Subject: Welcome robot for desks and counters

Hello,

We sell desk gadgets online and want a small companion robot that greets visitors at receptions, shop counters and home desks. It stays where it is put. It turns its body, nods, waves either arm on its own, shows a moving face, speaks, and reacts to touch, knocks and being picked up. Two robots side by side should hold together lightly and exchange signals. With it comes a small talking welcome sign that stands on the robot's base, lifts off, and also works alone on a counter.

We expect 60,000 sets a year at a retail price of 139 euros, so a packed set may cost us 42 euros.

The robot with its sign must fit our carton insert: 120 x 120 mm in plan, 150 mm high, 280 g at most. Our carrier's terms cover one rechargeable lithium cell of 3.7 V in the robot. It should run 1.5 hours between charges and charge from any 5 V USB-C source. Indoor use only.

We want 50 degrees of body turn each way, arms from 40 degrees above level to 90 below, and 10 degrees of nod each way. People will tape a paper flag of 5 g to a hand. Allow for 200,000 body turns.

Most returns in this trade are broken joints and cracked faces. Customers hold the base and pull at the head or a hand: allow 10 N. It should survive a fall from a 75 cm desk. Robot and sign must both stay upright on a surface tilted by 10 degrees. Our repair desk must be able to change the battery or an arm with hand tools. If there is a button cell anywhere, the toy rule applies: no access without a tool, and the screw stays with its cover.

We understand that you have machining, sheet metal, die casting, plastics moulding, printing and assembly under one roof, with suppliers for springs, rubber, motors, castings, converted tapes and electronics.

Regards,
Product manager

## Design

**What the customer's hands do to it**

The working loads are tiny and the abuse is not. An arm of at most 7 g with a 5 g flag needs 0.007 × 9.81 × 0.018 + 0.005 × 9.81 × 0.029 = 0.003 N m. A customer who pulls a hand with 10 N at 36 mm puts in 0.36 N m. With the base held, 10 N at the crown, 132 mm up, bends the waist with more than 1 N m. So I choose motors for the gestures and give the pulls a path of their own.

**Four axes in a 61 mm body**

Each arm has to wave alone, so a single motor for both shoulders is out, although it would be cheaper. That leaves four axes: waist, two shoulders, nod. The shoulders are the tight place. The body is about 52 mm across there, and two common 9 g hobby servos back to back, about 29 mm each over their splines, would need 58 mm. I specify a closed unit of 20 x 9 x 20 mm including its spline, with a slip clutch, rated at 0.03 N m and stalling at 0.09. Two of them span 43 mm. All four axes use the same unit, which helps the cost.

I check each axis for reaching full speed in 0.05 s, with estimated masses:

- Waist, 300°/s: 0.0001 kg m² × 105 rad/s² = 0.01 N m, plus about 0.004 of friction.
- Shoulder, 400°/s: 0.003 N m of weight and 0.001 to accelerate.
- Nod, 200°/s: 0.055 × 9.81 × 0.02 × sin 15° = 0.003 N m, and as much again to accelerate.

All stay under the rated torque.

The simplest waist would stand the body on the servo's spline. With 10 N at the crown the lever is 106 mm, and the brass, 3.3 mm at its root with an M2 thread inside, would see 1,060 / 3.05 = 350 MPa. It would yield. So a hollow acetal post of 22 mm is screwed to the base, and the torso frame turns on it with a sleeve. Over the 7.4 mm that bears all round, the edge pressure is 6 × 1,130 / (22 × 7.4²) = 5.6 MPa. The servo floats by 0.4 mm in the frame and passes torque only. The body stands on an acetal washer, and the shells hook 0.95 mm under the post's shoulder, so the base comes along when the robot is lifted.

The shoulders follow the same idea. Each spline carries an acetal hub, whose flange turns in a groove of the frame and whose journal runs in a bore. A lug on the flange meets the groove's ends 5° past the working range. Once the clutch slips, 0.36 N m puts 57 N on the lug, or 5.5 MPa of shear across its 5.2 x 2 mm.

At the neck I save a hub and its frame bearing on the motor side. There the yoke sits on the spline itself, with a 4 mm steel pin in the frame at the other side. A sideways pull of 10 N at the crown loads the spline with 470 / 22 = 21 N. I make the yoke of glass-filled nylon, but the servo's output bearing has no confirmed limit for that load yet.

**A cable through a turning waist**

The cell, the USB-C socket and the switch belong in the base, where weight helps. Power, USB data and the servo bus must then cross the waist. A slip ring would allow endless turning, which nobody asks for, and costs more than a cable. A straight cable in so short a post would take all the twist in a few centimetres. I wind the seven-core harness into 2.75 turns of 7 mm radius inside the post. Over ±60° it winds up to 6.6 mm and opens to 7.5; its outside then reaches 8.5 mm in a bore of 8.6 mm radius. A second seven-core harness goes on to the head. Its plugs are of another series, so the two can't be swapped. The arms carry no wires.

**A face that survives the floor**

A fall from the desk brings the robot 0.23 × 9.81 × 0.75 = 1.7 J. The head, torso and base shells are polycarbonate, 2 mm thick at the head, 1.1 at its ear hoods and 1.8 elsewhere, less under the trim and in recesses. An LCD would glow grey behind a dark window, so I take a 1.54 inch OLED, which is black where it is off. Its glass lies on a full plate inside a rim of its own height, and the shell is relieved so that a knock lands on the rim. A smoked visor lies flush in the shell.

**The sign and the size of the base**

Feeding the sign from the robot would save a battery, but it has to work alone. It gets a CR2032, its own switch, a light sensor and a voice chip. It stands in front of the belly, and its feet reach 49 mm from the waist axis. The hands swing on a radius of √(41.4² + 33.9²) = 53.5 mm. Both call for a base of about 108 mm, and I stop there. The base is 11 mm thick: a 5 mm pouch cell on 0.5 mm tape leaves 0.85 mm below it for swelling. Ribs in both base halves meet after 0.1 mm, so a push on the head goes to the table past the cell.

Two sides of the base are flat and hold bought magnetic contacts. Their pins stand 0.7 mm proud and meet the neighbour's pads. Copper foil behind crown, belly and back senses touch; the base board carries a lift sensor and a knock switch.

**Making 60,000 of them**

At this number every rigid plastic piece is injection moulded. The head and torso shells part at an upright seam through the axis, so bosses and screw wells run along the pull. The frame is two ABS halves that close round the servos and form half of each bearing. Post, washer, hubs and switch slider are acetal and trim is coloured ABS, so nothing is painted. The yoke needs two slides for its bores, and the post two for its groove. Foam, the sign's face and the EPDM foot pad are die-cut. Servos, display, cell, speakers, contacts and screws are bought.

**Putting it together and opening it again**

The post, contacts, slider, board and cell go into the upturned base top. The hubs and yoke go on their servos, all four servos into the front frame, and the rear frame closes them in. The frame goes on the post and its spline screw is turned in from below. The torso board, base bottom and pad follow, then neck covers, side panels and the torso shells with their trim and speaker. The screen is screwed to the yoke and the head closes round it. The arms come last, each on one screw under a press-on cover.

The foot pad has holes over the four base screws, so the cell can be reached without peeling it. An arm needs its cover pried off and one screw.

**Check against the brief**

- Size: met. 108 mm deep, 107 wide with the hands swung out, 132 high, in 120 x 120 x 150.
- Mass: met, 244 g of 280 with the sign.
- One 3.7 V cell in the robot: met. The carrier must also accept the lithium button cell in the sign, which is still to be asked. Charging from any USB-C source: provided for, to be tested.
- Running time: to be tested. 450 mAh / 300 mA = 1.5 h, with no margin if the average current is higher or the cell ages. So the motions must draw less, or the cell must grow.
- Movement: the ranges are 60° each way, 45° up and 100° down, and 15° of nod. Arms and nod are met. The body turn is met only in part: with the sign on the base, the trailing arm has to be raised for a full turn. The robot's program, which isn't in the model, has to lift that arm above level before each turn and keep it up until the body is back; this costs no part, but the arm can't hang or wave low meanwhile. Whether that will do is a question to the product manager, not answered yet.
- 5 g flag: met, 0.004 N m against 0.03.
- 200,000 turns: to be tested. No harness has been cycled. As each turn lifts an arm too, the shoulders must run in the same test.
- 10 N at head or hand: 5.6 MPa at the sleeve and 5.5 in the lug are low where ABS yields near 40 and acetal near 60, but the whole is to be tested. The same pull drives the sleeve's halves apart with 1,130 / 4.9 = 230 N, and the screws there have to be worked out for it. The neck spline is the weak spot: unless the servo's maker confirms 21 N, the yoke needs a hub in a frame bearing there too. The nod also has no stop lug: when forced, its clutch slips until the head meets the neck cover or the torso. If a sum shows that these can't take it, a lug must be added.
- Fall from 75 cm: to be tested.
- Tilt of 10°: met by the robot; on its pad of 48 mm radius it would tip at atan(48 / 132) = 20° even with all its mass at the crown. The sign is the worse one. Its runners reach 5.7 mm from the middle under a centre of mass about 23 mm up, so it should tip near 14°; to be tested.
- Touch, knocks, lifting and docking: provided for, to be tested. Docked waists stand 2 × 52.5 = 105 mm apart, but two hands swung towards each other need 107: the flats must move out by over 1 mm each.
- Repair with hand tools: met.
- Button cell rule: met at the door, by its captive screw. The three screws at the sign's back aren't captive, and with them alone a child could get at the cell there too. So the back is cemented to the front before its screws go in, and the door is the only way to the cell. The seam is over 140 mm long and 1.2 mm wide; at only 1 MPa it holds 140 × 1.2 × 1 = 168 N with the screws out. That joint has to hold in the fall test and be cleared with a test house: to be tested.
- Cost: not costed; the packed set must be added up against 42 euros before release. One servo type, a plain cable at the waist, unpainted mouldings, foil sensors and thread-forming screws serve it.

design.py (build123d, millimetres) builds the pieces and their assembly, and ends with product, the parts list, where each made piece names the folder of its shop programs. Its other words: bodies: what moves as one, the first standing still; joins: how the copies of a body hold; joints: a tree, each at 0 in the pose drawn; holds_by: the pair that keeps a setting, or hand, or load; stops: copies that meet at the end of a range; cables: drawn only; order: each copy with the way it comes from, and how far; show: about six seconds of the product at work; yearly: how many are made in a year; spec: the ratings, loads, sizes and flows of such a product; turn: leaves its place by turning; drives: what moves each axis; tools: tool points with their payload. Part 1 of 3:

FILE: design.py
import functools
import math

from build123d import *

# Eilik, a desktop companion robot with four servo axes, and the talking welcome sign that stands on its base.

# ---- axes
SHOULDER_Z = 63.5
NECK_Z = 85
NOD = 12
WAIST_RANGE = (-60, 60)
ARM_RANGE = (-45, 100)  # from pointing ahead; plus is down
NOD_RANGE = 15  # each way from level
OVERRUN = 5  # from the end of a range to its hard stop

# ---- mouldings and screws
WALL = 1.8
RIB = 1.2
DRAFT = 1
EDGE_LEAN, SHUT_LEAN = 3, 5  # of a window's edges, and of the faces on which a mould's halves shut
PLAY = 0.1
LEAD_IN = 0.3
LIP, LIP_DEEP = 1.2, 1.05  # tongue at the shells' seams: its length, and how deep it lies under the skin
SMALL, SMALL_PILOT, SMALL_CLEAR, SMALL_BOSS, SMALL_WELL = 1.7, 1.3, 1.9, 3.8, 3.6
LARGE, LARGE_PILOT, LARGE_CLEAR, LARGE_BOSS, LARGE_WELL = 2.0, 1.6, 2.3, 4.0, 4.2
WELL_FLOOR = 1.3
M2, M2_CLEAR = 2.0, 2.2
PRESS_D, PRESS_L, CRUSH, CRUSH_W = 2, 2.8, 0.2, 0.4  # pegs that hold by four crush ribs

# ---- servo, the same on all axes
SERVO_L, SERVO_W, SERVO_H, SERVO_NOSE = 20, 9, 15.4, 4.5
SERVO_BOSS_D, SERVO_BOSS_H = 8, 1.3
SPLINE_D, SPLINE_ROOT, SPLINE_TEETH, SPLINE_H, SPLINE_THREAD = 3.9, 3.3, 10, 3.3, 4.6
SERVO_TIP = SERVO_BOSS_H + SPLINE_H
SERVO_RATED, SERVO_PEAK = 0.03, 0.09
SPEEDS = {"waist": 300, "left shoulder": 400, "right shoulder": 400, "nod": 200}  # degrees a second, as the controller allows
WAIST_FACE, SHOULDER_FACE, NECK_FACE = 27, 16.7, SERVO_H / 2  # where each case's output face lies along its axis

# ---- base
BASE_R, BASE_FLAT, BASE_TOP, BASE_RIM, BASE_EDGE = 54, 52.5, 11, 6.8, 1.0
CEILING = BASE_TOP - WALL
PAD_D, PAD_T = 96, 1.5
PAD_HOLE_D = 5  # over each base screw
TRAY_WALL, TRAY_FOOT_R, TRAY_LIP = 1.8, 48.5, 1.0
TRAY_R, TRAY_FLOOR, TRAY_RECESS = BASE_R - WALL - PLAY, PAD_T + TRAY_WALL, 0.45
BAY_HALF = 26  # the tray stands upright round the ports
TRAY_GATE_W, TRAY_GATE_ROOM = 3, 0.7  # the tray's gate mark stands free in a pocket of the base top's skirt
BASE_SCREWS = [(x, y) for x in (-33, 33) for y in (-24, 24)]
BASE_SCREW_Z, BASE_RIB_Z, PILOT_TOP = 3.7, 6.4, 10
CELL_SIZE, CELL_Y, TAPE_T = (42.5, 25, 5), -30, 0.5  # pouch cell 502540 with its protection board on the end at -x
CELL_POCKET = (CELL_SIZE[0] + 1, CELL_SIZE[1] + 0.6)
LEAD_WAY = (25, -28.5)  # the tray's ribs begin at this x and end at this y, to let the leads by
BASE_BOARD_Z, BASE_BOARD_T, BASE_BOARD_HALF, BASE_BOARD_FRONT, BASE_BOARD_R = 5, 0.8, 23, 24, 49.7
BASE_BOARD_TOP = BASE_BOARD_Z + BASE_BOARD_T
BASE_BOARD_HOLES = [(-18.5, 36), (18.5, 36), (-12.5, 44.2)]
USB_W, USB_H, USB_L, USB_MOUTH, USB_FACE, USB_TONGUE = 8.94, 3.26, 7.35, (8.34, 2.56), 53.6, 52.4  # USB Type-C receptacle
LAMP_AT, LAMP_SLOT = (-7.8, 47), 1.6  # the charge lamp shines out beside the socket
SWITCH_ANGLE, SWITCH_R, SWITCH_SIZE, KNOB_W, KNOB_OUT, KNOB_TRAVEL = -16, 46.7, (6.7, 2.6, 1.5), 1.3, 1.55, 1.5  # slide switch PCM12, from its body's middle
SLIDER_W, SLIDER_T, SLIDER_FLANGE, SLIDER_FLANGE_Y = 4.4, 1.8, (9.2, 1.1), 1.8  # the flange clears the switch's solder lugs
THUMB_PAD, THUMB_RIB, THUMB_PITCH = (6, 1.1, 3), 0.8, 2
LINK_L, LINK_H, LINK_DEEP, LINK_EAR = 15, 2.6, 4.5, 1.2
LINK_PITCH, LINK_STROKE, LINK_MAGNETS = 2, 0.7, 11.4
LIFT_EYE, LIFT_EYE_D = (10.5, 33), 4.5

# ---- wiring
CORE = 0.6  # AWG 28 over its insulation
HARNESS_D, HARNESS_SQUEEZE = 2.1, 0.1  # in the trunk and in the neck: seven such cores of high-flex wire (41 strands of 0.05, FEP) in a TPU sleeve
COIL_R, COIL_SWEEP = 7, 990  # the trunk harness's service loop, set warm on a mandrel: 2.75 turns about the waist axis, inside the post
COIL_END = ((75, 7.7, 5), (43, 6.8, 21), (13, 4.3, 50), (0, 0, 90))  # it turns upright at R6.6: degrees before its end, depth under it, slope
TRUNK_GRIP_Y, TRUNK_GUIDE_Z, TRUNK_GRIP_Z, GUIDE_PLAY = (12.8, 17.2), (27.5, 30.5), (46.6, 49.4), 0.4  # 160 mm are free between the two grips
NECK_HARNESS_X, NECK_GRIP_Z = 5.2, (65.5, 68.5)

# ---- waist
POST_D, POST_BORE, POST_TOP, POST_FLANGE_D, POST_FLANGE_Z, POST_NOTCH = 22, 17.2, 22.4, 34, 4.8, 4.6
POST_SCREWS = [(14.4 * math.cos(math.radians(a)), 14.4 * math.sin(math.radians(a))) for a in (30, 150, 270)]
POST_GROOVE_D, POST_GROOVE_Z = 19.8, (11.5, 14)  # the torso shells hook in here, and carry the base when the robot is picked up; their gate marks run free in it
SLEEVE_BORE, SLEEVE_D, SLEEVE_FOOT, SLEEVE_LEAD_IN = POST_D + 0.2, 25, 14.5, 0.5  # the frame's bearing on the post
PILLAR_D, CABLE_SLOT_R, CABLE_SLOT_HALF = 7.4, (4.2, POST_BORE / 2 - 0.1), 66
SOCKET_FLOOR, SOCKET_GAP = 1.4, 0.5
RIM_R, RIM_TOP, TAB_HALF, TAB_R = 8.9, 24.9, 2.5, 8.3  # hard stop: a tab in the sleeve's front meets the ends of the post's rim
WASHER_D, WASHER_T = 26, 1
GATE_AT, GATE_D, GATE_WELL_D, GATE_WELL = (0, 14.6), 1.6, 3, 0.4  # the base top's gate mark lies free in a dimple behind the washer, under the torso

# ---- torso: its outline (radius, height) is turned about the waist
TORSO = ((9, 12), (13, 12.2), (19.5, 15.3), (25.8, 22.3), (29.6, 31.5), (30.7, 41), (29.5, 52), (27.5, 59.5), (25.1, 66.3),
         (23, 70), (20.5, 71.8), (17.5, 72.6), (13, 73), (8, 73.1))
COLLAR = (11.2, 9.8)  # half sizes of the neck's opening, which is widest at the seam
TORSO_LIP, SHOULDER_LIP, FINGER_X = (15, 43.5), (18, 20.6), 13.5  # tongues at the flanks (heights) and on the shoulders (widths)
TORSO_SCREWS = [(x * s, z) for s in (-1, 1) for x, z in ((21.5, 42.5), (16.2, 21.5))]
CHEST_SCREW = (0, 60.5)  # draws chest and back onto the frame between the shoulder servos
TRIM_PROUD, TRIM_SUNK, TRIM_EDGE = 0.45, 0.75, 0.35
CHEST = ((4.7, 29), (4.7, 46), (4.7, 59), (5.0, 63.5), (6.0, 66.2), (7.8, 68.5), (11, 70.4), (14.4, 71.3), (17.3, 71.7))
NAPE = ((7, 69), *CHEST[-3:])
CHEST_PEGS, NAPE_PEGS = [(0, 65.8), (0, 53), (0, 27.5)], [(-3.2, 67), (3.2, 67)]
PEG_D, PEG_HEAD_D, PEG_HEAD_H, PEG_PAD_D = 1.8, 3.0, 0.8, 4.2
SIDE_Z, SIDE_HALF = 57.9, (10.8, 12.2)
SIDE_FLANGE, SIDE_FLANGE_T, SIDE_FOOT_Z, SIDE_FOOT_D = 1.3, 1.1, 48.2, 2.8
SPEAKER_D, SPEAKER_Z, SPEAKER_SEAT, SPEAKER_RIM, SPEAKER_H, SPEAKER_MAGNET = 23, 38, 24, 2.2, 4.8, 12
GASKET_T, GASKET_BORE, GASKET_SQUEEZE = 1, 17, 0.3
SPEAKER_FACE = SPEAKER_SEAT - GASKET_T + GASKET_SQUEEZE
CLAMP_SPAN, CLAMP_W, CLAMP_T = 15.8, 6, 1.4
SOUND_D, SOUND_PITCH = 1.4, 3.4
FOIL_T = 0.15
BELLY_FOIL, BACK_FOIL, CROWN_FOIL = ((-12, 12), (-40, 0), (31, 49)), ((-13, 13), (0, 40), (52.5, 62)), ((-10, 10), (-13, -2.5), (36, 50))

# ---- torso frame
FRAME_WALL, FRAME_FLANGE, POCKET_PLAY, NECK_PLAY = 1.3, 1.6, 0.15, 0.2
FRAME_ROUND = FRAME_WALL / 2  # of inside corners; outside it is one wall more
FLOAT = 0.4  # waist and shoulder servos float on their splines, so that the frame's bearings take every load but the torque
TORQUE_PADS, TORQUE_PAD_D = [(13, 29.5), (-14.2, 50), (14.2, 50)], 2.4  # these hold their tails
NECK_PADS = [(-5.2, 86.5), (5.2, 86.5)]  # these and one under the neck cover's peg hold the neck servo, clear of the pocket's round corners
POCKET_DEEP, PAD_DEEP = SERVO_W / 2 + FLOAT, SERVO_W / 2 + 0.05
FRAME_BACK = POCKET_DEEP + FRAME_WALL
FRAME_EDGE = ((11.8, 14.9), (19.4, 19), (24, 30), (24.6, 39), (24.6, 43.5), (24, 45.5), (24, 55.3))
NECK_TIE = (-11.2, 90.4)  # holds the halves together over the idler's bore, beside the way of the screen's flex
FRAME_SCREWS = [*((x * s, z) for s in (-1, 1) for x, z in ((21.4, 52.2), (20.4, 32))), NECK_TIE]
FRAME_BOSS_END, FRAME_DOWELS, DOWEL_D = 5, [(-12, 33), (20.7, 36.8)], 2
FRAME_CABLE_HOLE, FRAME_CABLE_D = (-11, 40), 4.8  # this and the windows let the leads' plugs through
LEAD_WINDOWS = [(-11, 56, 3.6, 6), (11, 56, 3.6, 6), (12, 38, 3.6, 6), (-5, 76, 3.6, 8)]
TRUNK_WINDOW = 9.2
TORSO_BOARD, TORSO_BOARD_Z, TORSO_BOARD_Y, BOARD_T = (35, 22), 38.5, 10.5, 1
TORSO_BOARD_HOLES, TORSO_BOARD_RESTS = [(-14.3, 30.3), (14.3, 30.3)], [(-8, 48.5), (8, 48.5)]
IDLER_D, IDLER_L, IDLER_PRESS, IDLER_PLAY, IDLER_BOSS_D, IDLER_BOSS_END, IDLER_END = 4, 10, 0.03, 0.15, 7, 13.7, 18.4

# ---- shoulders and arms
HUB_FLANGE_D, HUB_FLANGE_T, HUB_PLAY, HUB_D, HUB_STEP, HUB_END = 11.2, 2, 0.15, 8.35, 23, 28.3
GROOVE_START = SHOULDER_FACE + FLOAT + FRAME_WALL  # the hub's flange runs in a groove of the frame
HUB_START, GROOVE_END = GROOVE_START + HUB_PLAY, GROOVE_START + HUB_FLANGE_T + 2 * HUB_PLAY
DRUM_R, DRUM_TOP, DRUM_END, NOSE_D = 9.5, 3.9, GROOVE_END + RIB, 10.8
KEY_D, KEY_FLATS, LUG_R, LUG_HALF, BEARING_PLAY = 5.6, 4.4, 8, 2.6, 0.2
LUG_ANGLE = sum(ARM_RANGE) / 2
ARM_SCREW_X, ARM_WALL, FLARE_X, FLARE = 30.2, 1.7, 25.2, 28
ROOT_D, ROOT_X, ROOT_BLEND = 8.3, 23.2, 3  # the arm's round root
# stations along the arm: distance ahead of the shoulder, middle and half size across, middle and half size in height
ARM = ((-7, 31.3, 0, 0, 0), (-4, 31.6, 2.9, 0, 5.1), (1, 32.4, 3.9, 0, 6.7), (8, 34.2, 4.6, -0.3, 7.2), (16, 36.4, 5.1, -0.1, 7.5),
       (23, 37.7, 5.5, 1.5, 8.1), (29, 37.9, 5.5, 3.9, 7.5), (33.5, 37.3, 4.1, 5.3, 5.2), (36, 36.6, 0, 5.9, 0))
ARM_PEGS = [(9, 0), (27, 3)]
ARM_RIB_Z, ARM_RIB_SPAN, ARM_RIB_PROUD = 2.4, (-1, 20), 1.7  # two ribs from the root on, which reach into the cover
PRY_NOTCH, PRY_AT = (4, 0.8), 16  # under the cover's rim

# ---- neck
NECK_R, NECK_HALF, NECK_SKIRT, NECK_WALL, NECK_FOOT, NECK_TOP, NECK_TOE = 14.5, 10.7, 9.6, 1.1, 69.8, 81, 1.2
NECK_GAP, NECK_CORNER, NECK_PEG = 0.8, 3, (0, 72.2)
NECK_WAY_HALF = NECK_HALF + 1  # the head's opening, at the seam
YOKE_T, YOKE_HUB_D, YOKE_IDLER = 2.8, 7, (14, 18.4)
YOKE_START = NECK_FACE + SERVO_BOSS_H + SOCKET_GAP
YOKE_END = NECK_FACE + SERVO_TIP + SOCKET_FLOOR
YOKE_ARCH, YOKE_WING = 11.1, ((20.5, 4.8), (27, 12), (27, 17), (22, 17), (19, 15.7))
YOKE_SCREWS, SKULL_SCREWS, SKULL_Y = [(-17.5, 7.4), (17.5, 7.4)], [(-12.5, 13.4), (12.5, 13.4)], 5.6

# ---- head, level, from the nod axis: its outline (radius, height) is turned about the upright
HEAD = ((0, -9.4), (6.5, -9), (12.5, -7.9), (19.5, -5.5), (25.1, -1.5), (28.5, 3.4), (30, 8.8), (30.3, 14.5), (29.3, 20.5), (27.2, 26.5),
        (24.2, 32), (20.3, 37), (15.3, 41.7), (8.7, 45.4), (0, 47))
VISOR = ((0, 32.3), (6.1, 31.7), (11.8, 29.6), (16.7, 25.6), (20.1, 20.2), (21.7, 14.3), (21.3, 8.9), (18.8, 4.3), (14.3, 1.4), (8.1, -0.1), (0, -0.5))
HEAD_WALL = 2
GATE_LAND_Z, GATE_LAND_W = -7.85, 1.1  # each shell's gate is trimmed on a flat at the lip of the neck opening
VISOR_T, VISOR_LEDGE, LEDGE_T = 1.3, 1.5, 1.2
VISOR_TAB_X, VISOR_TAB_Z, VISOR_TAB_END, VISOR_TAB_W = 20.6, 12.5, -17.8, 3  # a tab behind the rim carries the gate mark, through a notch in the ledge
EAR_Z, EAR_WALL, EAR_BLEND = 14.6, 1.1, 8
EAR = ((0, 34.7), (3.2, 34), (6.3, 32.3), (9, 30.2), (11.4, 27.8), (13.6, 24.8))  # radius, distance from the middle
POD_Y, POD_T, POD_HALF, POD_PROUD, POD_FACE_HALF = 0.02, 1.5, 7.6, 1.0, 6
HEAD_SCREWS = [(-24.7, EAR_Z), (24.7, EAR_Z)]
GLASS, GLASS_Z, GLASS_Y, ACTIVE, ACTIVE_Z = (42, 27.2, 1.5), 14.3, -11.2, (35, 17.5), 17  # OLED of 1.54 inch
PLATE_Y = GLASS_Y + GLASS[2]
GLASS_PLAY, GLASS_RIM, GLASS_RIM_CORNER = 0.2, 1, 1.4
FLEX_W, FLEX_T, FLEX_TAIL = 12.5, 0.2, 1.5  # the screen's flex, 24 ways at 0.5; its stiffened tail stands straight out of the socket
FLEX_WAY = FLEX_W + 1.5
MASK_T, MASK_WEB = 1, 3
MAIN_BOARD, MAIN_BOARD_Z, MAIN_BOARD_Y, MAIN_BOARD_CORNER = (40, 25), 23, -5.6, 4
MAIN_BOARD_HOLES, MAIN_BOARD_RESTS = [(-16.8, 23.5), (16.8, 23.5)], [(-11, 13), (11, 13)]
MIC_D, MIC_H, MIC_Z, MIC_SEAT, MIC_PORT, MIC_PRESS = 5.4, 2.6, 14.5, 27.6, 1.2, 0.3

# ---- sockets of 1 mm pitch (JST SH; the low SHL under the base board and for the trunk harness): reference -> ways, x, y on the board, turn of the mouth from -y
BASE_SOCKETS = {"J2": (5, -11.5, 27.1, 0), "J3": (2, -19.5, 27.1, 0), "J4": (7, COIL_R, 27.1, 0), "J5": (2, 19.5, 27.1, 0)}
TRUNK_SOCKET = {"J1": (7, 11.7, 7.2, 180)}  # on the torso board: another series than the neck harness's J4, so that neither plug enters the other's socket
TORSO_SOCKETS = {"J2": (3, -7.3, -7.6, 0), "J3": (3, -14.1, -2.3, 270), "J4": (7, -6.1, 7.6, 180), "J5": (3, 2.8, 7.6, 180),
                 "J6": (3, 14.1, -2.3, 90), "J7": (2, 0.3, -7.6, 0), "J8": (2, 7.5, -7.6, 0), "J9": (2, -14.5, 7.6, 180)}
MAIN_SOCKETS = {"J1": (7, 0, 8.6, 180), "J2": (2, 11, 8.6, 180), "J3": (2, -11, 8.6, 180)}
FLEX_SOCKET, FLEX_SOCKET_SIZE, FLEX_MOUTH = (0, -8.2), (17.4, 4.4, 2), 3.75
SIDE_ENTRY = {"Side": (2, 4.25, 2.9, 2.55), "Low": (2.8, 4.3, 1.9, 3)}  # width beyond the ways, depth, height, mouth
TOP_SOCKET, PLUG_OUT = (2.9, 4.25), 2

# ---- welcome sign
SIGN_AT, SIGN_TURN = (0.6, -40.2), -3.5
SIGN_W, SIGN_H, SIGN_SHOULDER, SIGN_FLOOR, SIGN_DEEP, SIGN_WALL, SIGN_EDGE = 27.6, 45.5, 42.5, 0.3, 5, 1.2, 2
OVAL, OVAL_Z, OVAL_DEEP, LABEL_T = (26, 7), 37.3, (6.6, 2.4), 0.5
FOOT_X, FOOT_R, FOOT_H, FOOT_BLEND, FOOT_EDGE = 11.7, 6.3, 4.2, 1, 0.6
RUNNER_W, RUNNER_H = 1.5, 0.2  # a flat runner under each drafted sole
EYE_Z, EYE_D, EYE_H, EYE_FLANGE = 26, 6.4, 2.2, 8.2
EYE_FLAT = 3.7  # the gate mark lies on a flat of the flange
GRILLE_Z, GRILLE_PITCH, GRILLE_D = 12.9, 2.2, 1.0  # the holes are as wide as the thinnest core pin
HAND_Z, HAND_T, WRIST, HAND_TAB = 26.2, 1.2, 3.8, (1.4, 6.4)
PALM = ((3, 2.1), (5.8, 2.9), (10, 4.0), (13.2, 2.2), (13.4, -1.6), (10.5, -3.8), (5.8, -3.7), (3, -2.1))
FINGERS = (((9.6, 3.0), (13.5, 4.3)), ((11.5, 1.8), (16.6, 0.1)), ((11.5, 0.2), (17.0, -1.9)), ((11, -1.3), (15.4, -3.3)), ((10, -2.7), (13.1, -4.0)))
FINGER_W = 2
BUZZER_D, BUZZER_H = 15, 3
SIGN_SCREWS = [(-10, 6.6), (10, 6.6), (0, 41.7)]
SIGN_BOARD, SIGN_BOARD_Z, SIGN_BOARD_T, SIGN_BOARD_HOLES = (21, 27.6), 23.8, 0.8, [(-8, 35), (8, 35)]  # its back lies in the seam
SIGN_LEAD_PADS, SIGN_LEAD_PITCH = (-8.9, 6.8), 1.27  # on the board
COIN_D, COIN_T, COIN_Z, COIN_WELL = 20, 3.2, 18.5, (20.3, 23)  # coin cell CR2032
COIN_X = (COIN_WELL[0] - COIN_D) / 2  # the plus contact pushes the cell to the far side of its well
# Both leaves are drawn free and spring back from 1.1 mm. A CR2032, 19.7 to 20 wide and 2.9 to 3.2 thick, presses each by 0.4 to 0.7: plus with 0.6 to 1 N, minus with 0.7 to 1.3 N.
CONTACT_L, CONTACT_T, CONTACT_FOOT = 10, 0.3, 2.5
PLUS_R, PLUS_TIP_Z, PLUS_Y, PLUS_LIP = 9.1, COIN_Z + 1, (0.2, 2.1), (3, 1.2, 1.55)  # the free leaf; its lead-in's length, flare and height
MINUS_W, MINUS_TIP_W, MINUS_Z, MINUS_KNEE, MINUS_PRESS = 3, 1, 13.5, 6, 0.7
PLUS_FOOT = (CONTACT_FOOT / 2 - CONTACT_T - PLUS_R, PLUS_TIP_Z + CONTACT_L + CONTACT_FOOT / 2)
PLUS_WAY = 7.6  # the well's wall is open so far above the cell's middle
DOOR_D, DOOR_PLAY, DOOR_TOP, DOOR_HOOK = 21, 0.15, 31.5, (5, 1.1)
DOOR_SCREW, DOOR_EAR_D, DOOR_EAR_Y, DOOR_SEAT = (0, 5.3), 6.2, 2.4, 3.4
DOOR_SCREW_L, WAIST_D, WAIST_L, INSERT_D, INSERT_L = 4, 1.5, 1.8, 3, 3  # captive screw M2 in a brass insert
SIGN_SWITCH, SIGN_SWITCH_Z, SIGN_KNOB, SIGN_KNOB_TRAVEL = (9, 3.6, 3.5), 35, (1.5, 2), 2  # slide switch JS202011


# ======== shapes that several pieces share
def tan(degrees):
    return math.tan(math.radians(degrees))


def across(y, way=-1):
    """The upright plane at y. It looks to the front (way -1) or to the back (way 1)."""
    return Plane((0, y, 0), x_dir=(-way, 0, 0), z_dir=(0, way, 0))


def beside(x, z=0):
    """The upright plane at x, with its origin at height z; its axes are y and z."""
    return Plane((x, 0, z), x_dir=(0, 1, 0), z_dir=(1, 0, 0))


def pin(start, way, d, length, draft=0):
    """A round boss or hole, d across at its start, widening by the draft."""
    plane = Plane(start, z_dir=way)
    return Solid.make_cone(d / 2, d / 2 + length * tan(draft), length, plane) if draft else Solid.make_cylinder(d / 2, length, plane)


def pins_y(points, y, length, d, draft=0):
    return [pin((x, y, z), (0, math.copysign(1, length), 0), d, abs(length), draft) for x, z in points]


def pins_z(points, z, length, d, draft=0):
    return [pin((x, y, z), (0, 0, math.copysign(1, length)), d, abs(length), draft) for x, y in points]


def block(x, y, z):
    """A box between two values on each axis."""
    return Solid.make_box(*(abs(b - a) for a, b in (x, y, z)), Plane(tuple(min(v) for v in (x, y, z))))


def wedge(plane, u, v, length, draft=DRAFT):
    """A rectangle on the plane, drawn along its normal and narrowing by the draft."""
    def ring(w):
        d = w * tan(draft)
        corners = ((min(u) + d, min(v) + d), (max(u) - d, min(v) + d), (max(u) - d, max(v) - d), (min(u) + d, max(v) - d))
        return Wire.make_polygon([plane.from_local_coords((a, b, w)) for a, b in corners])
    return Solid.make_loft([ring(0), ring(length)], ruled=True)


def wedge_y(x, z, y, length, draft=DRAFT):
    way = 1 if length > 0 else -1
    return wedge(across(y, way), [-way * v for v in x], z, abs(length), draft)


def inset(curve, by, count):
    """Points that lie to the left of a curve in the XY plane."""
    return [curve.position_at(k / count) + Vector(0, 0, 1).cross(curve.tangent_at(k / count)) * by for k in range(count + 1)]


@functools.cache
def profile(outline, depth):
    """A turned body's outline, depth under its skin, in the XY plane."""
    ways = [Vector(1, 0 if outline[0][0] == 0 else 0.02), Vector(-1, 0 if outline[-1][0] == 0 else 0.02)]
    points = inset(Edge.make_spline([Vector(p) for p in outline], ways, scale=False), depth, 36)
    return Edge.make_spline([Vector(round(p.X, 3), p.Y) for p in points], ways, scale=False)


def ends(curve):
    return [Vector(v) for v in curve.vertices().sort_by(Axis.Y)]


def meridian(outline, depth):
    """Half of the body's section, out to that depth."""
    curve = profile(outline, depth)
    a, b = ends(curve)
    corners = [b, *(Vector(0, p.Y) for p in (b, a) if p.X > 1e-6), a]
    return Face(Wire([curve, *(Edge.make_line(p, q) for p, q in zip(corners, corners[1:]))]))


def band(outline, outer, inner):
    """The part of that section between two depths."""
    a, b = profile(outline, outer), profile(outline, inner)
    return Face(Wire([a, b, *(Edge.make_line(p, q) for p, q in zip(ends(a), ends(b)))]))


def turned(section, side, arc):
    """A section turned through arc degrees, about the front (side -1), the back (1) or +x (0)."""
    return Solid.revolve((Plane.XZ * section).rotate(Axis.Z, 90 * side - arc / 2), arc, Axis.Z)


@functools.cache
def skin(outline, depth, side, arc=180):
    return turned(meridian(outline, depth), side, arc)


def layer(outline, outer, inner, side, arc=180):
    return turned(band(outline, outer, inner), side, arc)


def seam(outline, outer, inner, y, length, lead_in=0):
    """The section between two depths, on both sides of the axis, drawn from y along +y; inner may be None. Its outer face may end in a lead-in."""
    face = across(y) * (meridian(outline, outer) if inner is None else band(outline, outer, inner))
    half = Solid.extrude(face, (0, length - lead_in, 0))
    if lead_in:
        tip = [across(y + length - back) * band(outline, outer + lead_in - back, inner) for back in (lead_in, 0)]
        half = half + Solid.make_loft([section.outer_wire() for section in tip], ruled=True)
    return Compound(half.fuse(half.mirror(Plane.YZ)).solids())


def surface_y(outline, depth, x, z):
    """How far before or behind the axis the surface lies at x, z."""
    curve, low, high = profile(outline, depth), 0, 1
    while high - low > 1e-4:
        low, high = ((low + high) / 2, high) if (curve @ ((low + high) / 2)).Y < z else (low, (low + high) / 2)
    r = (curve @ low).X
    return math.sqrt(r * r - x * x)


def spline_socket(plane, length, play=0.05):
    """The servo's output spline, or with play its socket. Two teeth are joined into a master tooth on the plane's x, so it fits one way only."""
    step = math.pi / SPLINE_TEETH
    teeth = [k == 0 or k % 2 for k in range(2 * SPLINE_TEETH)]
    corners = [Vector((SPLINE_D if tooth else SPLINE_ROOT) / 2 + play / 2, 0).rotate(Axis.Z, math.degrees((k + t) * step)) for k, tooth in enumerate(teeth) for t in (-0.25, 0.25)]
    return Solid.extrude(Face(Wire.make_polygon([plane.from_local_coords(c) for c in corners])), plane.z_dir * length)


def mouth(start, way, d, lead_in=LEAD_IN):
    """The lead-in of a round hole that begins at start."""
    return pin(start, way, d + 2 * lead_in, lead_in + 0.1, -45)


def spline_mouth(start, way):
    return mouth(start, way, SPLINE_ROOT + 0.05, (SPLINE_D - SPLINE_ROOT) / 2 + LEAD_IN)


def press_peg(start, way):
    """A peg with a lead-in and four crush ribs, for a hole of PRESS_D."""
    plane = Plane(start, z_dir=way)
    with BuildPart() as part:
        add(pin(start, way, PRESS_D + 0.02, PRESS_L - LEAD_IN))
        add(pin(plane.offset(PRESS_L - LEAD_IN).origin, way, PRESS_D + 0.02, LEAD_IN, -45))
        with BuildSketch(plane):
            Rectangle(PRESS_D + CRUSH, CRUSH_W)
            Rectangle(CRUSH_W, PRESS_D + CRUSH)
        extrude(amount=PRESS_L - 2 * LEAD_IN)
    return one(part)


def harness_ribs(x, play=-HARNESS_SQUEEZE):
    """The spans of two ribs to each side of a harness at x. They grip it, or with play only guide it."""
    return [[x + s * ((HARNESS_D + play) / 2 + t) for t in (0, RIB)] for s in (-1, 1)]


def rings(pitch, count, centre_z):
    """Sound holes: one in the middle, and rings of 6, 12, 18."""
    return [(0, centre_z)] + [(k * pitch * math.cos(math.pi * i / 3 / k), centre_z + k * pitch * math.sin(math.pi * i / 3 / k)) for k in range(1, count + 1) for i in range(6 * k)]


def corners(shape, sense=-1):
    """A solid's sharp edges: the inside ones, or with sense 1 the outside ones."""
    found = {}
    for face in shape.faces():
        for edge in face.edges():
            found.setdefault(edge, []).append(face)
    def sharp(edge, faces):
        a, b = (face.normal_at(edge @ 0.5) for face in (faces[0], faces[-1]))
        return a.get_angle(b) > 30 and shape.is_inside(edge @ 0.5 + (a - b).normalized() * 0.02) == (sense < 0)
    return [edge for edge, faces in found.items() if sharp(edge, faces)]


def one(part):
    solids = part.part.solids()
    assert len(solids) == 1
    return solids[0]


# ======== base
def disc(rim, edge=0):
    """A body with the base's plan: the rim (radius, height) turned, and the same rim along the two flats."""
    with BuildPart() as part:
        with BuildSketch(Plane.XZ) as section:
            Polygon((0, rim[0][1]), *rim, (0, rim[-1][1]), align=None)
            if edge:
                fillet(section.vertices().group_by(Axis.Y)[-1].sort_by(Axis.X)[-1], edge)
        revolve(axis=Axis.Z)
        flats = [(r - BASE_R + BASE_FLAT, z) for r, z in rim]
        with BuildSketch(Plane.XZ) as section:
            Polygon(*flats, *((-r, z) for r, z in flats[::-1]), align=None)
            if edge:
                fillet(section.vertices().group_by(Axis.Y)[-1], edge)
        extrude(amount=BASE_R + 5, both=True, mode=Mode.INTERSECT)
    return one(part)


SWITCH_PLACE = Rot(0, 0, SWITCH_ANGLE) * Pos(0, SWITCH_R, BASE_BOARD_TOP)
USB_Z = BASE_BOARD_TOP + USB_H / 2
LINK_Z = CEILING - LINK_H
SLIDER_ROOF = BASE_BOARD_TOP + SLIDER_T + 0.2


def slider_slot(low, high):
    half = (SLIDER_W + KNOB_TRAVEL) / 2 + 0.3
    return Rot(0, 0, SWITCH_ANGLE) * block((-half, half), (BASE_BOARD_R - 0.5, BASE_R + 2), (low, high))


def skirt_notches():
    """Ways in the base top for the USB socket, the switch's slider and the link contacts."""
    return [block((-USB_W / 2 - 0.2, USB_W / 2 + 0.2), (BASE_BOARD_R, BASE_R + 1), (0, CEILING)), slider_slot(0, SLIDER_ROOF),
            *(block((s * (BASE_FLAT - WALL - 0.5), s * BASE_R), (-LINK_L / 2 - PLAY, LINK_L / 2 + PLAY), (0, CEILING)) for s in (-1, 1))]


def tray_notches():
    """Their counterparts in the base bottom, and the charge lamp's slot."""
    link = LINK_L / 2 + LINK_EAR + 0.3
    return [block((-USB_W / 2 - 1.3, USB_W / 2 + 1.3), (BASE_BOARD_R - 1, BASE_R), (BASE_BOARD_Z - PLAY, BASE_TOP)), slider_slot(BASE_BOARD_TOP, BASE_TOP),
            block((LAMP_AT[0] - LAMP_SLOT / 2, LAMP_AT[0] + LAMP_SLOT / 2), (LAMP_AT[1], BASE_R), (BASE_BOARD_TOP, BASE_TOP)),
            *(block((s * (BASE_FLAT - LINK_DEEP - 1), s * BASE_R), (-link, link), (LINK_Z - 0.2, BASE_TOP)) for s in (-1, 1))]


def make_base_top():
    skirt = (BASE_TOP - BASE_RIM) * tan(DRAFT)
    screw_x, screw_y = BASE_SCREWS[-1]
    with BuildPart() as part:
        add(disc([(BASE_R, BASE_RIM), (BASE_R - skirt, BASE_TOP)], BASE_EDGE))
        add(disc([(BASE_R - WALL + 0.05, BASE_RIM - 1), (BASE_R - WALL - 0.02, CEILING)]), mode=Mode.SUBTRACT)
        # collar round the waist post, ribs, and the cell's pocket
        with BuildSketch(Plane.XY.offset(CEILING)):
            Circle(POST_D / 2 + 1.6)
            Rectangle(86, RIB)
            with GridLocations(2 * screw_x, 0, 2, 1):
                Rectangle(RIB, 2 * screw_y)
            with Locations((0, -screw_y)):
                Rectangle(2 * screw_x, RIB)
            with Locations((0, CELL_Y)):
                RectangleRounded(CELL_POCKET[0] + 2 * RIB, CELL_POCKET[1] + 2 * RIB, RIB + 0.5)
                RectangleRounded(*CELL_POCKET, 0.5, mode=Mode.SUBTRACT)
            with GridLocations(2 * (BASE_FLAT - LINK_DEEP - 0.02) - RIB, 10, 2, 2):
                Rectangle(RIB, 5)
        extrude(amount=BASE_RIB_Z - CEILING)
        bosses = ((BASE_SCREWS, BASE_SCREW_Z + WELL_FLOOR), (BASE_BOARD_HOLES, BASE_BOARD_TOP), (POST_SCREWS, BASE_RIB_Z))
        for points, z in bosses:
            add(pins_z(points, z, CEILING - z + 0.2, SMALL_BOSS + 0.2, DRAFT))
            add(pins_z(points, z, PILOT_TOP - z, SMALL_PILOT + 0.05, -0.55), mode=Mode.SUBTRACT)
        add(pins_z([(0, 0)], BASE_RIB_Z - 1, BASE_TOP, POST_D + 0.4, -0.6), mode=Mode.SUBTRACT)
        add(mouth((0, 0, BASE_RIB_Z), (0, 0, 1), POST_D + 0.4), mode=Mode.SUBTRACT)
        add(pins_z([GATE_AT], BASE_TOP, -GATE_WELL, GATE_WELL_D, -20), mode=Mode.SUBTRACT)
        add(pins_z([GATE_AT], BASE_TOP - GATE_WELL, GATE_WELL - PLAY, GATE_D))
        # two ribs reach down through the post's notch: they clock the post and grip the trunk harness
        for x in harness_ribs(COIL_R):
            add(wedge(Plane.XY.offset(TRAY_FLOOR + PLAY), x, TRUNK_GRIP_Y, CEILING - TRAY_FLOOR, -0.6))
        add(skirt_notches(), mode=Mode.SUBTRACT)
        with BuildSketch(Plane.XY.offset(BASE_RIM)):  # pocket for the tray's gate mark
            with Locations((0, -TRAY_R)):
                RectangleRounded(TRAY_GATE_W + 2, 2 * TRAY_GATE_ROOM, 0.5)
        extrude(amount=TRAY_LIP + TRAY_GATE_ROOM, mode=Mode.SUBTRACT)
        with BuildSketch(Plane.XY.offset(SLIDER_ROOF).rotated((0, 0, SWITCH_ANGLE))):  # holds the slider down on the switch's knob
            with Locations((0, SWITCH_R + SWITCH_SIZE[1] / 2 + 0.15)):
                Rectangle(SLIDER_FLANGE[0], RIB, align=(Align.CENTER, Align.MIN))
                with GridLocations(SLIDER_W - KNOB_TRAVEL, 0, 2, 1):
                    Rectangle(RIB, BASE_R - WALL / 2 - SWITCH_R - SWITCH_SIZE[1] / 2, align=(Align.CENTER, Align.MIN))
        extrude(amount=CEILING - SLIDER_ROOF)
    return one(part)


def tray(depth, top, foot=0):
    """The bottom tray, depth under its skin, up to top. The upright wall round the ports may be rounded at its foot."""
    slope = (TRAY_R - TRAY_FOOT_R) / (BASE_RIM - PAD_T)
    shift = depth * math.hypot(1, slope)
    knee = BASE_RIM + (shift - depth) / slope
    upright = [(TRAY_R - depth, knee), (TRAY_R - depth, top)] if top > knee + 0.05 else [(TRAY_R - depth, knee)]
    dish = disc([(TRAY_FOOT_R - shift + depth * slope, PAD_T + depth), *upright])
    bay = pins_z([(0, 0)], PAD_T + depth, BASE_RIM - PAD_T - depth + (top - BASE_RIM) * (depth > 0), 2 * (TRAY_R - 0.2 - depth), DRAFT)[0]
    if foot:
        bay = bay.fillet(foot, bay.edges().sort_by(Axis.Z)[:1])
    return dish + (bay & wedge(Plane.XY, (-BAY_HALF + depth, BAY_HALF - depth), (BAY_HALF, BASE_R + 5), BASE_TOP, -DRAFT))


def make_base_bottom():
    with BuildPart() as part:
        add(tray(0, BASE_RIM + TRAY_LIP))
        add(tray(TRAY_WALL, BASE_TOP - 1, TRAY_WALL / 2), mode=Mode.SUBTRACT)
        # ribs under those of the base top and a ring under the post lead a push on the head to the table, past the cell
        with BuildSketch(Plane.XY.offset(TRAY_FLOOR)):
            for s, cell_rib_end in ((-1, LEAD_WAY[1]), (1, CELL_Y + CELL_SIZE[1] / 2)):
                with Locations((s * (LEAD_WAY[0] + 9), 0)):
                    Rectangle(18, RIB)
                with Locations((s * BASE_SCREWS[-1][0], -10.5)):
                    Rectangle(RIB, 21.8)
                with Locations((s * (CELL_POCKET[0] + RIB) / 2, cell_rib_end)):
                    Rectangle(RIB, cell_rib_end - CELL_Y + 10, align=(Align.CENTER, Align.MAX))
        extrude(amount=BASE_RIB_Z - PLAY - TRAY_FLOOR)
        with BuildSketch(Plane.XY.offset(TRAY_FLOOR)):
            Circle(POST_D / 2 + 0.2)
            Circle(POST_D / 2 + 0.2 - RIB, mode=Mode.SUBTRACT)
            with Locations((COIL_R - POST_NOTCH / 2, HARNESS_D)):
                Rectangle(POST_D, POST_D, align=(Align.MIN, Align.MIN), mode=Mode.SUBTRACT)
        extrude(amount=POST_FLANGE_Z - PLAY - TRAY_FLOOR)
        add(pins_z(BASE_SCREWS, BASE_SCREW_Z + WELL_FLOOR, -2, SMALL_WELL + 2 * RIB, DRAFT))
        fillet([e for e in corners(part.part) if math.hypot(e.center().X, e.center().Y) < TRAY_FOOT_R - TRAY_WALL and e.center().Z < BASE_SCREW_Z + WELL_FLOOR - PLAY], RIB / 2)
        with BuildSketch(Plane.XY.offset(TRAY_FLOOR)):  # room for the cell to swell, for the screws' heads, the sockets and the trunk harness
            with Locations((0, CELL_Y)):
                RectangleRounded(CELL_SIZE[0] - 2, CELL_SIZE[1] - 2, 4)
            with Locations(*POST_SCREWS, *BASE_BOARD_HOLES):
                Circle(SMALL_WELL / 2 + 0.2)
            with Locations((0, BASE_BOARD_FRONT + 1.5)):
                RectangleRounded(2 * BASE_BOARD_HALF, 9, 1)
            Circle(POST_BORE / 2)
            with Locations((COIL_R, 0)):
                Rectangle(HARNESS_D + 1, BASE_BOARD_FRONT, align=(Align.CENTER, Align.MIN))
        extrude(amount=-TRAY_RECESS, mode=Mode.SUBTRACT)
        add(pins_z(BASE_SCREWS, BASE_SCREW_Z, -3, SMALL_WELL, DRAFT), mode=Mode.SUBTRACT)
        add(pins_z(BASE_SCREWS, 0, BASE_RIM, SMALL_CLEAR), mode=Mode.SUBTRACT)
        add(pins_z([LIFT_EYE], 0, BASE_RIM, LIFT_EYE_D), mode=Mode.SUBTRACT)
        add(tray_notches(), mode=Mode.SUBTRACT)
    return one(part)


def make_pad():
    with BuildPart() as part:
        with BuildSketch():
            Circle(PAD_D / 2)
            with Locations(LIFT_EYE):
                Circle(LIFT_EYE_D / 2 + 1, mode=Mode.SUBTRACT)
            with Locations(*BASE_SCREWS):
                Circle(PAD_HOLE_D / 2, mode=Mode.SUBTRACT)
        extrude(amount=PAD_T)
    return one(part)


TAPE_SIZE = (CELL_SIZE[0] - 6, CELL_SIZE[1] - 6)


def make_cell_tape():
    with BuildPart() as part:
        with BuildSketch():
            RectangleRounded(*TAPE_SIZE, 2)
        extrude(amount=TAPE_T)
    return one(part)


def make_cell():
    with BuildPart() as part:
        Box(*CELL_SIZE, align=(Align.CENTER, Align.CENTER, Align.MAX))
        fillet(part.edges().filter_by(Axis.X), 1.5)
    return one(part)


def make_base_board():
    with BuildPart() as part:
        with BuildSketch():
            Circle(BASE_BOARD_R)
            with Locations((0, BASE_BOARD_FRONT)):
                Rectangle(2 * BASE_BOARD_HALF, BASE_R, align=(Align.CENTER, Align.MIN), mode=Mode.INTERSECT)
            with Locations((0, USB_TONGUE)):
                Rectangle(USB_W + 2.2, 6, align=(Align.CENTER, Align.MAX))
            with Locations(*BASE_BOARD_HOLES):
                Circle(SMALL_CLEAR / 2, mode=Mode.SUBTRACT)
        extrude(amount=BASE_BOARD_T)
    return one(part)


def make_usb_socket():
    with BuildPart() as part:
        with BuildSketch(across(0)):
            RectangleRounded(USB_W, USB_H, 1.3)
        extrude(amount=USB_L)
        with BuildSketch(across(0)):
            SlotOverall(*USB_MOUTH)
            Rectangle(6.7, 0.7, mode=Mode.SUBTRACT)
        extrude(amount=USB_L - 0.6, mode=Mode.SUBTRACT)
    return one(part)


def make_switch_case():
    w, d, h = SWITCH_SIZE
    with BuildPart() as part:
        add(block((-w / 2, w / 2), (-d / 2, d / 2), (0, h)))
        add(block((-(KNOB_W + KNOB_TRAVEL) / 2, (KNOB_W + KNOB_TRAVEL) / 2), (-d / 2 + 0.4, d), (0.25, h - 0.25)), mode=Mode.SUBTRACT)
    return one(part)


def make_switch_knob():
    with BuildPart() as part:
        add(block((-KNOB_W / 2, KNOB_W / 2), (-SWITCH_SIZE[1] / 2 + 0.45, SWITCH_SIZE[1] / 2 + KNOB_OUT), (0.3, SWITCH_SIZE[2] - 0.3)))
    return one(part)


def make_switch_slider():
    """Forks over the switch's knob. Its flange lies behind the tray's wall, its ribbed pad stands out from the base's rim."""
    back, rim = SWITCH_SIZE[1] / 2 + 0.15, BASE_R + 0.2 - SWITCH_R
    with BuildPart() as part:
        with BuildSketch():
            with Locations((0, SLIDER_FLANGE_Y)):
                Rectangle(*SLIDER_FLANGE, align=(Align.CENTER, Align.MIN))
            with Locations((0, back)):
                Rectangle(SLIDER_W, rim - back, align=(Align.CENTER, Align.MIN))
                Rectangle(KNOB_W + 0.2, KNOB_OUT + PLAY, align=(Align.CENTER, Align.MIN), mode=Mode.SUBTRACT)
        extrude(amount=SLIDER_T)
        with BuildSketch():
            with Locations((0, rim)):
                RectangleRounded(*THUMB_PAD[:2], 0.3, align=(Align.CENTER, Align.MIN))
            with Locations((0, rim + THUMB_PAD[1])):
                with GridLocations(THUMB_PITCH, 0, 3, 1):
                    Circle(THUMB_RIB / 2)
        extrude(amount=THUMB_PAD[2])
    return one(part)


def make_link_contact():
    """Two sprung pins and two flat pads between two magnets; the face lies at x = 0. A neighbour's pads face these pins and press them flush."""
    with BuildPart() as part:
        add(block((-LINK_DEEP, -0.3), (-LINK_L / 2, LINK_L / 2), (-0.2, LINK_H)))
        add(block((-LINK_DEEP, -WALL - 0.1), (-LINK_L / 2 - LINK_EAR, LINK_L / 2 + LINK_EAR), (-0.2, LINK_H)))
        with BuildSketch(beside(-0.3, LINK_H / 2)):
            with Locations((LINK_PITCH, 0)):
                with GridLocations(LINK_PITCH, 0, 2, 1):
                    Circle(0.8)
            with GridLocations(LINK_MAGNETS, 0, 2, 1):
                SlotOverall(2.8, 2)
        extrude(amount=0.3)
        with BuildSketch(beside(-0.3, LINK_H / 2)):
            with Locations((-LINK_PITCH, 0)):
                with GridLocations(LINK_PITCH, 0, 2, 1):
                    Circle(0.45)
        extrude(amount=0.3 + LINK_STROKE)
        fillet(part.edges().group_by(Axis.X)[-1], 0.35)
    return one(part)


# ======== waist
PILLAR_TOP = WAIST_FACE - SERVO_BOSS_H - SOCKET_GAP
PILLAR_SEAT = WAIST_FACE - SERVO_TIP - SOCKET_FLOOR


def post_room():
    """The hollow under the post's deck, in which the trunk harness's coil winds and unwinds."""
    return pins_z([(0, 0)], PILLAR_SEAT, -PILLAR_SEAT, POST_BORE, 0.6)[0]


def post_notch():
    """Through the flange: the trunk harness runs in here, on a tangent to its coil."""
    return wedge(Plane.XY.offset(POST_FLANGE_Z - 1), (COIL_R - POST_NOTCH / 2 - 0.05, COIL_R + POST_NOTCH / 2 + 0.05), (0, POST_FLANGE_D), BASE_RIB_Z - POST_FLANGE_Z + 1)


def post_foot():
    """The part that the base top's bore centres."""
    return pins_z([(0, 0)], BASE_RIB_Z, POST_GROOVE_Z[0] - BASE_RIB_Z, POST_D + 0.2, -0.6)[0]


def post_groove():
    low, high = POST_GROOVE_Z
    return pins_z([(0, 0)], low, high - low, POST_D + 1)[0] - pins_z([(0, 0)], low, high - low, POST_GROOVE_D)[0]


def make_waist_post():
    """A hollow column on which the frame's sleeve turns. Its pillar takes the servo's spline, and only the torque."""
    stop = WAIST_RANGE[1] + OVERRUN
    with BuildPart() as part:
        add(pins_z([(0, 0)], POST_FLANGE_Z, BASE_RIB_Z - POST_FLANGE_Z, POST_FLANGE_D))
        add(post_foot())
        add(pins_z([(0, 0)], POST_GROOVE_Z[0], POST_TOP - POST_GROOVE_Z[0], POST_D))
        add(post_groove(), mode=Mode.SUBTRACT)
        with BuildSketch(Plane.XY.offset(POST_TOP)):  # the rim at the back, whose ends are the stops
            Circle(POST_D / 2)
            Circle(RIM_R, mode=Mode.SUBTRACT)
            for s in (-1, 1):
                with Locations(Rot(0, 0, s * stop) * Pos(s * (TAB_HALF - POST_D / 2), -POST_D / 2)):
                    Rectangle(POST_D, POST_D, mode=Mode.SUBTRACT)
        extrude(amount=RIM_TOP - POST_TOP)
        chamfer([e for e in part.edges().filter_by(GeomType.CIRCLE) if abs(e.radius - POST_D / 2) < 0.01 and e.center().Z > RIM_TOP - 0.01], 0.5)
        add(pins_z([(0, 0)], POST_TOP, PILLAR_TOP - POST_TOP, PILLAR_D))
        add(post_room(), mode=Mode.SUBTRACT)
        add(spline_socket(Plane.XY.offset(WAIST_FACE - SERVO_TIP), SPLINE_H), mode=Mode.SUBTRACT)
        add(spline_mouth((0, 0, PILLAR_TOP), (0, 0, -1)), mode=Mode.SUBTRACT)
        add(pins_z([(0, 0)], PILLAR_SEAT, SERVO_TIP, M2_CLEAR), mode=Mode.SUBTRACT)
        with BuildSketch(Plane.XY.offset(PILLAR_SEAT)):  # the trunk harness swings in this slot, which also lets its plug through
            with BuildLine(mode=Mode.PRIVATE):
                middle = CenterArc((0, 0), sum(CABLE_SLOT_R) / 2, 90 - CABLE_SLOT_HALF, 2 * CABLE_SLOT_HALF)
            SlotArc(middle, CABLE_SLOT_R[1] - CABLE_SLOT_R[0])
        extrude(amount=POST_TOP - PILLAR_SEAT, mode=Mode.SUBTRACT)
        add(pins_z(POST_SCREWS, 0, CEILING, SMALL_CLEAR), mode=Mode.SUBTRACT)
        add(post_notch(), mode=Mode.SUBTRACT)
    return one(part)


def make_thrust_washer():
    with BuildPart() as part:
        with BuildSketch():
            Circle(WASHER_D / 2)
            Circle(POST_D / 2 + 2 * PLAY, mode=Mode.SUBTRACT)
        extrude(amount=WASHER_T)
    return one(part)


def make_servo_case():
    """The output's axis is z, and the face that it leaves lies at z = 0."""
    with BuildPart() as part:
        add(block((-SERVO_NOSE, SERVO_L - SERVO_NOSE), (-SERVO_W / 2, SERVO_W / 2), (-SERVO_H, 0)))
        fillet(part.edges().filter_by(Axis.Z), 1)
        for z in (-5, -SERVO_H + 2):  # seams of the gear cover and the bottom cover
            with BuildSketch(Plane.XY.offset(z)):
                with Locations((SERVO_L / 2 - SERVO_NOSE, 0)):
                    Rectangle(SERVO_L + 1, SERVO_W + 1)
                    RectangleRounded(SERVO_L - 0.4, SERVO_W - 0.4, 0.8, mode=Mode.SUBTRACT)
            extrude(amount=0.3, mode=Mode.SUBTRACT)
        add(pins_z([(0, 0)], 0, SERVO_BOSS_H, SERVO_BOSS_D))
        add(pins_z([(0, 0)], SERVO_BOSS_H, -4, SPLINE_D + 0.56), mode=Mode.SUBTRACT)
    return one(part)


def make_servo_output():
    with BuildPart() as part:
        add(pins_z([(0, 0)], SERVO_BOSS_H, -3.97, SPLINE_D + 0.5))
        add(spline_socket(Plane.XY.offset(SERVO_BOSS_H), SPLINE_H, 0) & pins_z([(0, 0)], SERVO_TIP, -SPLINE_H, SPLINE_D - 0.8, 45)[0])
        add(pins_z([(0, 0)], SERVO_TIP, -SPLINE_THREAD, M2), mode=Mode.SUBTRACT)
    return one(part)

# ======== torso frame
def frame_boxes(side, grow):
    """The servos' rooms in the half on that side, grown by a wall or part of it: the waist's, and the T of shoulders and neck."""
    room, neck, upright = FLOAT + grow, NECK_FACE + NECK_PLAY + grow, (Align.CENTER, Align.MIN)
    with BuildPart() as part:
        with BuildSketch(across(0)):
            with Locations((SERVO_L / 2 - SERVO_NOSE, WAIST_FACE - room)):
                Rectangle(SERVO_L + 2 * room, SERVO_H + 2 * room, align=upright)
            with Locations((0, SHOULDER_Z + SERVO_NOSE - SERVO_L - room)):
                Rectangle(2 * (SHOULDER_FACE + room), SERVO_L + 2 * room, align=upright)
                Rectangle(2 * neck, NECK_Z - SHOULDER_Z + SERVO_L + 2 * room, align=upright)
                if not grow:  # the neck servo stands on a wall between the shoulder servos
                    Rectangle(2 * (SHOULDER_FACE - SERVO_H - FLOAT), NECK_Z - SHOULDER_Z + FLOAT - POCKET_PLAY, align=upright, mode=Mode.SUBTRACT)
        extrude(amount=-side * (POCKET_DEEP + grow))
        add([box.draft(box.faces().filter_by(Plane.XZ, reverse=True), across(0, side), DRAFT) for box in part.solids()], mode=Mode.REPLACE)
        fillet([e for e in corners(part.part) if abs(e.center().X) > NECK_FACE], FRAME_ROUND + FRAME_WALL - grow)
        fillet([e for e in corners(part.part, 1) if abs(e.center().Y) > 1], FRAME_ROUND + grow)
    return part.solids()


SLEEVE_ROOF = WAIST_FACE - FLOAT - FRAME_WALL


def sleeve(side, d, low, high, edge):
    """Half of a round body about the waist, with draft on its ends and its top edge rounded."""
    with BuildPart() as part:
        add(pin((0, 0, low), (0, 0, 1), d, high - low + 1).rotate(Axis.Z, -90 * side))
        split(bisect_by=Plane((0, 0, high), z_dir=(0, -side * tan(0.6), -1)))
        fillet(part.faces().sort_by(Axis.Z)[-1].edges(), edge)
        add(wedge_y((-d, d), (low, high + 1), 0, side * d, 0.6), mode=Mode.INTERSECT)
    return one(part)


def trunk_window():
    """Through the sleeve's roof, at the back."""
    return wedge_y((-TRUNK_WINDOW / 2, TRUNK_WINDOW / 2), (SLEEVE_ROOF - PLAY, WAIST_FACE), FRAME_BACK, SLEEVE_D / 2 + 1 - FRAME_BACK, -SHUT_LEAN)


def drum_top(side):
    """The hub's groove is open in this plane, which looks down and falls away from the seam."""
    return Plane((0, 0, SHOULDER_Z + DRUM_TOP), z_dir=(0, -side * tan(SHUT_LEAN), -1))


def hub_groove(side, s):
    """The room that the hub's flange and lug sweep on side s. Its ends are the arm's hard stops."""
    swing = (ARM_RANGE[1] - ARM_RANGE[0]) / 2 + OVERRUN
    with BuildPart() as part:
        with BuildSketch(beside(-HUB_STEP, SHOULDER_Z)):
            Circle(LUG_R + HUB_PLAY)
            with Locations(Rot(0, 0, side * swing) * Pos(side * (LUG_HALF + DRUM_R), 0)):
                Rectangle(2 * DRUM_R, 4 * DRUM_R, mode=Mode.SUBTRACT)
            Circle(HUB_FLANGE_D / 2 + PLAY)
        extrude(amount=2 * HUB_STEP)
        add(wedge_y((s * GROOVE_START, s * GROOVE_END), (SHOULDER_Z - DRUM_R, SHOULDER_Z + DRUM_R), 0, side * DRUM_R, 0.55), mode=Mode.INTERSECT)
        split(bisect_by=drum_top(side))
    return one(part)


def drum(side, s):
    """The shoulder's bearing on side s: a drum round the hub's groove, and a nose round its journal."""
    with BuildPart() as part:
        add(pin((s * (SHOULDER_FACE + FLOAT), 0, SHOULDER_Z), (s, 0, 0), 2 * DRUM_R, DRUM_END))
        add(wedge_y((s * (GROOVE_START - FRAME_WALL), s * DRUM_END), (SHOULDER_Z - DRUM_R - 1, SHOULDER_Z + DRUM_R), 0, side * DRUM_R, 0.55), mode=Mode.INTERSECT)
        split(bisect_by=drum_top(side))
        add(skin(TORSO, WALL + 0.45, 0, 120).rotate(Axis.Z, 90 - 90 * s), mode=Mode.INTERSECT)
        add(pin((s * GROOVE_END, 0, SHOULDER_Z), (s, 0, 0), NOSE_D, HUB_STEP) & wedge_y((s * GROOVE_END, s * HUB_STEP), (SHOULDER_Z - DRUM_R, SHOULDER_Z + DRUM_R), 0, side * DRUM_R, 0.55))
    return one(part)


def frame_bores(side):
    """All that opens toward the seam beside the pockets. Where a bore leaves the frame, it runs on to a leaning end."""
    def leaning(bore, end, out):
        return bore.split(Plane(end, z_dir=-Vector(out) - Vector(0, side * tan(SHUT_LEAN), 0)))
    def through(start, way, d, length):
        beyond = length + d / 2 * tan(SHUT_LEAN) + PLAY
        return leaning(pin(start, way, d, beyond + d / 2), Vector(start) + Vector(way) * beyond, way)
    bore, edge, wide = SERVO_BOSS_D + 2 * FLOAT, FRAME_EDGE[-1][0], SLEEVE_BORE + 2 * SLEEVE_LEAD_IN
    bores = [sleeve(side, SLEEVE_BORE, SLEEVE_FOOT, SLEEVE_ROOF, FRAME_ROUND), mouth((0, 0, SLEEVE_FOOT), (0, 0, 1), SLEEVE_BORE, SLEEVE_LEAD_IN),
             through((0, 0, SLEEVE_FOOT), (0, 0, -1), wide, 0), pin((0, 0, WAIST_FACE), (0, 0, -1), bore, 2),
             through((NECK_FACE, 0, NECK_Z), (1, 0, 0), SERVO_BOSS_D + 2 * POCKET_PLAY, NECK_PLAY + FRAME_WALL),
             through((-NECK_FACE, 0, NECK_Z), (-1, 0, 0), IDLER_D + IDLER_PLAY, IDLER_BOSS_END - NECK_FACE),
             wedge_y((-1.8, 1.8), (CHEST_SCREW[1] - 1.5, CHEST_SCREW[1] + 1.5), 0, side * POCKET_DEEP), *pins_y([CHEST_SCREW], 0, side * FRAME_BACK, LARGE_CLEAR)]
    for s in (-1, 1):
        bores += [hub_groove(side, s), pin((s * SHOULDER_FACE, 0, SHOULDER_Z), (s, 0, 0), bore, GROOVE_START - SHOULDER_FACE + 0.05),
                  through((s * GROOVE_START, 0, SHOULDER_Z), (s, 0, 0), HUB_D + BEARING_PLAY, HUB_STEP - GROOVE_START),
                  pin((s * edge, 0, SIDE_FOOT_Z), (-s, 0, 0), PRESS_D, PRESS_L + 0.4)]
    return bores


def frame_half(side):
    edge = FRAME_EDGE[-1][0]
    half = block((-40, 40), (0, side * 20), (0, 100))
    with BuildPart() as part:
        with BuildSketch(across(0)) as flange:
            Polygon(*FRAME_EDGE, *((-x, z) for x, z in FRAME_EDGE[::-1]), align=None)
            fillet(flange.vertices(), 1.5)
        extrude(amount=-side * FRAME_FLANGE)
        add(frame_boxes(side, FRAME_WALL))
        add(sleeve(side, SLEEVE_D, SLEEVE_FOOT, WAIST_FACE - FLOAT, FRAME_ROUND + FRAME_WALL))
        fillet([e for e in corners(part.part) if abs(e.center().Y) > FRAME_FLANGE - PLAY], FRAME_ROUND)
        with BuildSketch(across(0)):
            with Locations((NECK_TIE[0] + RIB, NECK_TIE[1] - RIB)):
                RectangleRounded(SMALL_BOSS + 0.4 + 2 * RIB, SMALL_BOSS + 0.4 + 2 * RIB, SMALL_BOSS / 2)
        extrude(amount=-side * FRAME_FLANGE)
        add(pin((-NECK_FACE - 1, 0, NECK_Z), (-1, 0, 0), IDLER_BOSS_D, IDLER_BOSS_END - NECK_FACE - 1) & half)
        for s in (-1, 1):
            add(drum(side, s))
            add(pin((s * edge, 0, SIDE_FOOT_Z), (-s, 0, 0), 2 * PRESS_D + 0.4, edge - SHOULDER_FACE + 0.5) & half)  # socket for the side panel's peg
        add(pins_y([NECK_PEG], side * (NECK_SKIRT - NECK_WALL), side * (FRAME_BACK - NECK_SKIRT + NECK_WALL), 2 * PRESS_D))
        add(frame_boxes(side, 0), mode=Mode.SUBTRACT)
        chamfer(part.faces().filter_by(Plane.XZ).sort_by_distance((0, 0, SHOULDER_Z))[0].inner_wires().edges(), LEAD_IN)
        add(frame_bores(side), mode=Mode.SUBTRACT)
        add(pins_y([*TORQUE_PADS, *NECK_PADS, NECK_PEG], side * POCKET_DEEP, side * (PAD_DEEP - POCKET_DEEP), TORQUE_PAD_D))
        add(pins_y([NECK_PEG], side * NECK_SKIRT, -side * (NECK_WALL + PRESS_L + 0.1), PRESS_D), mode=Mode.SUBTRACT)
        add(pins_y(TORSO_SCREWS, -2, 4, LARGE_CLEAR), mode=Mode.SUBTRACT)
        add(pins_y([FRAME_CABLE_HOLE], -2, 4, FRAME_CABLE_D), mode=Mode.SUBTRACT)
    return one(part)
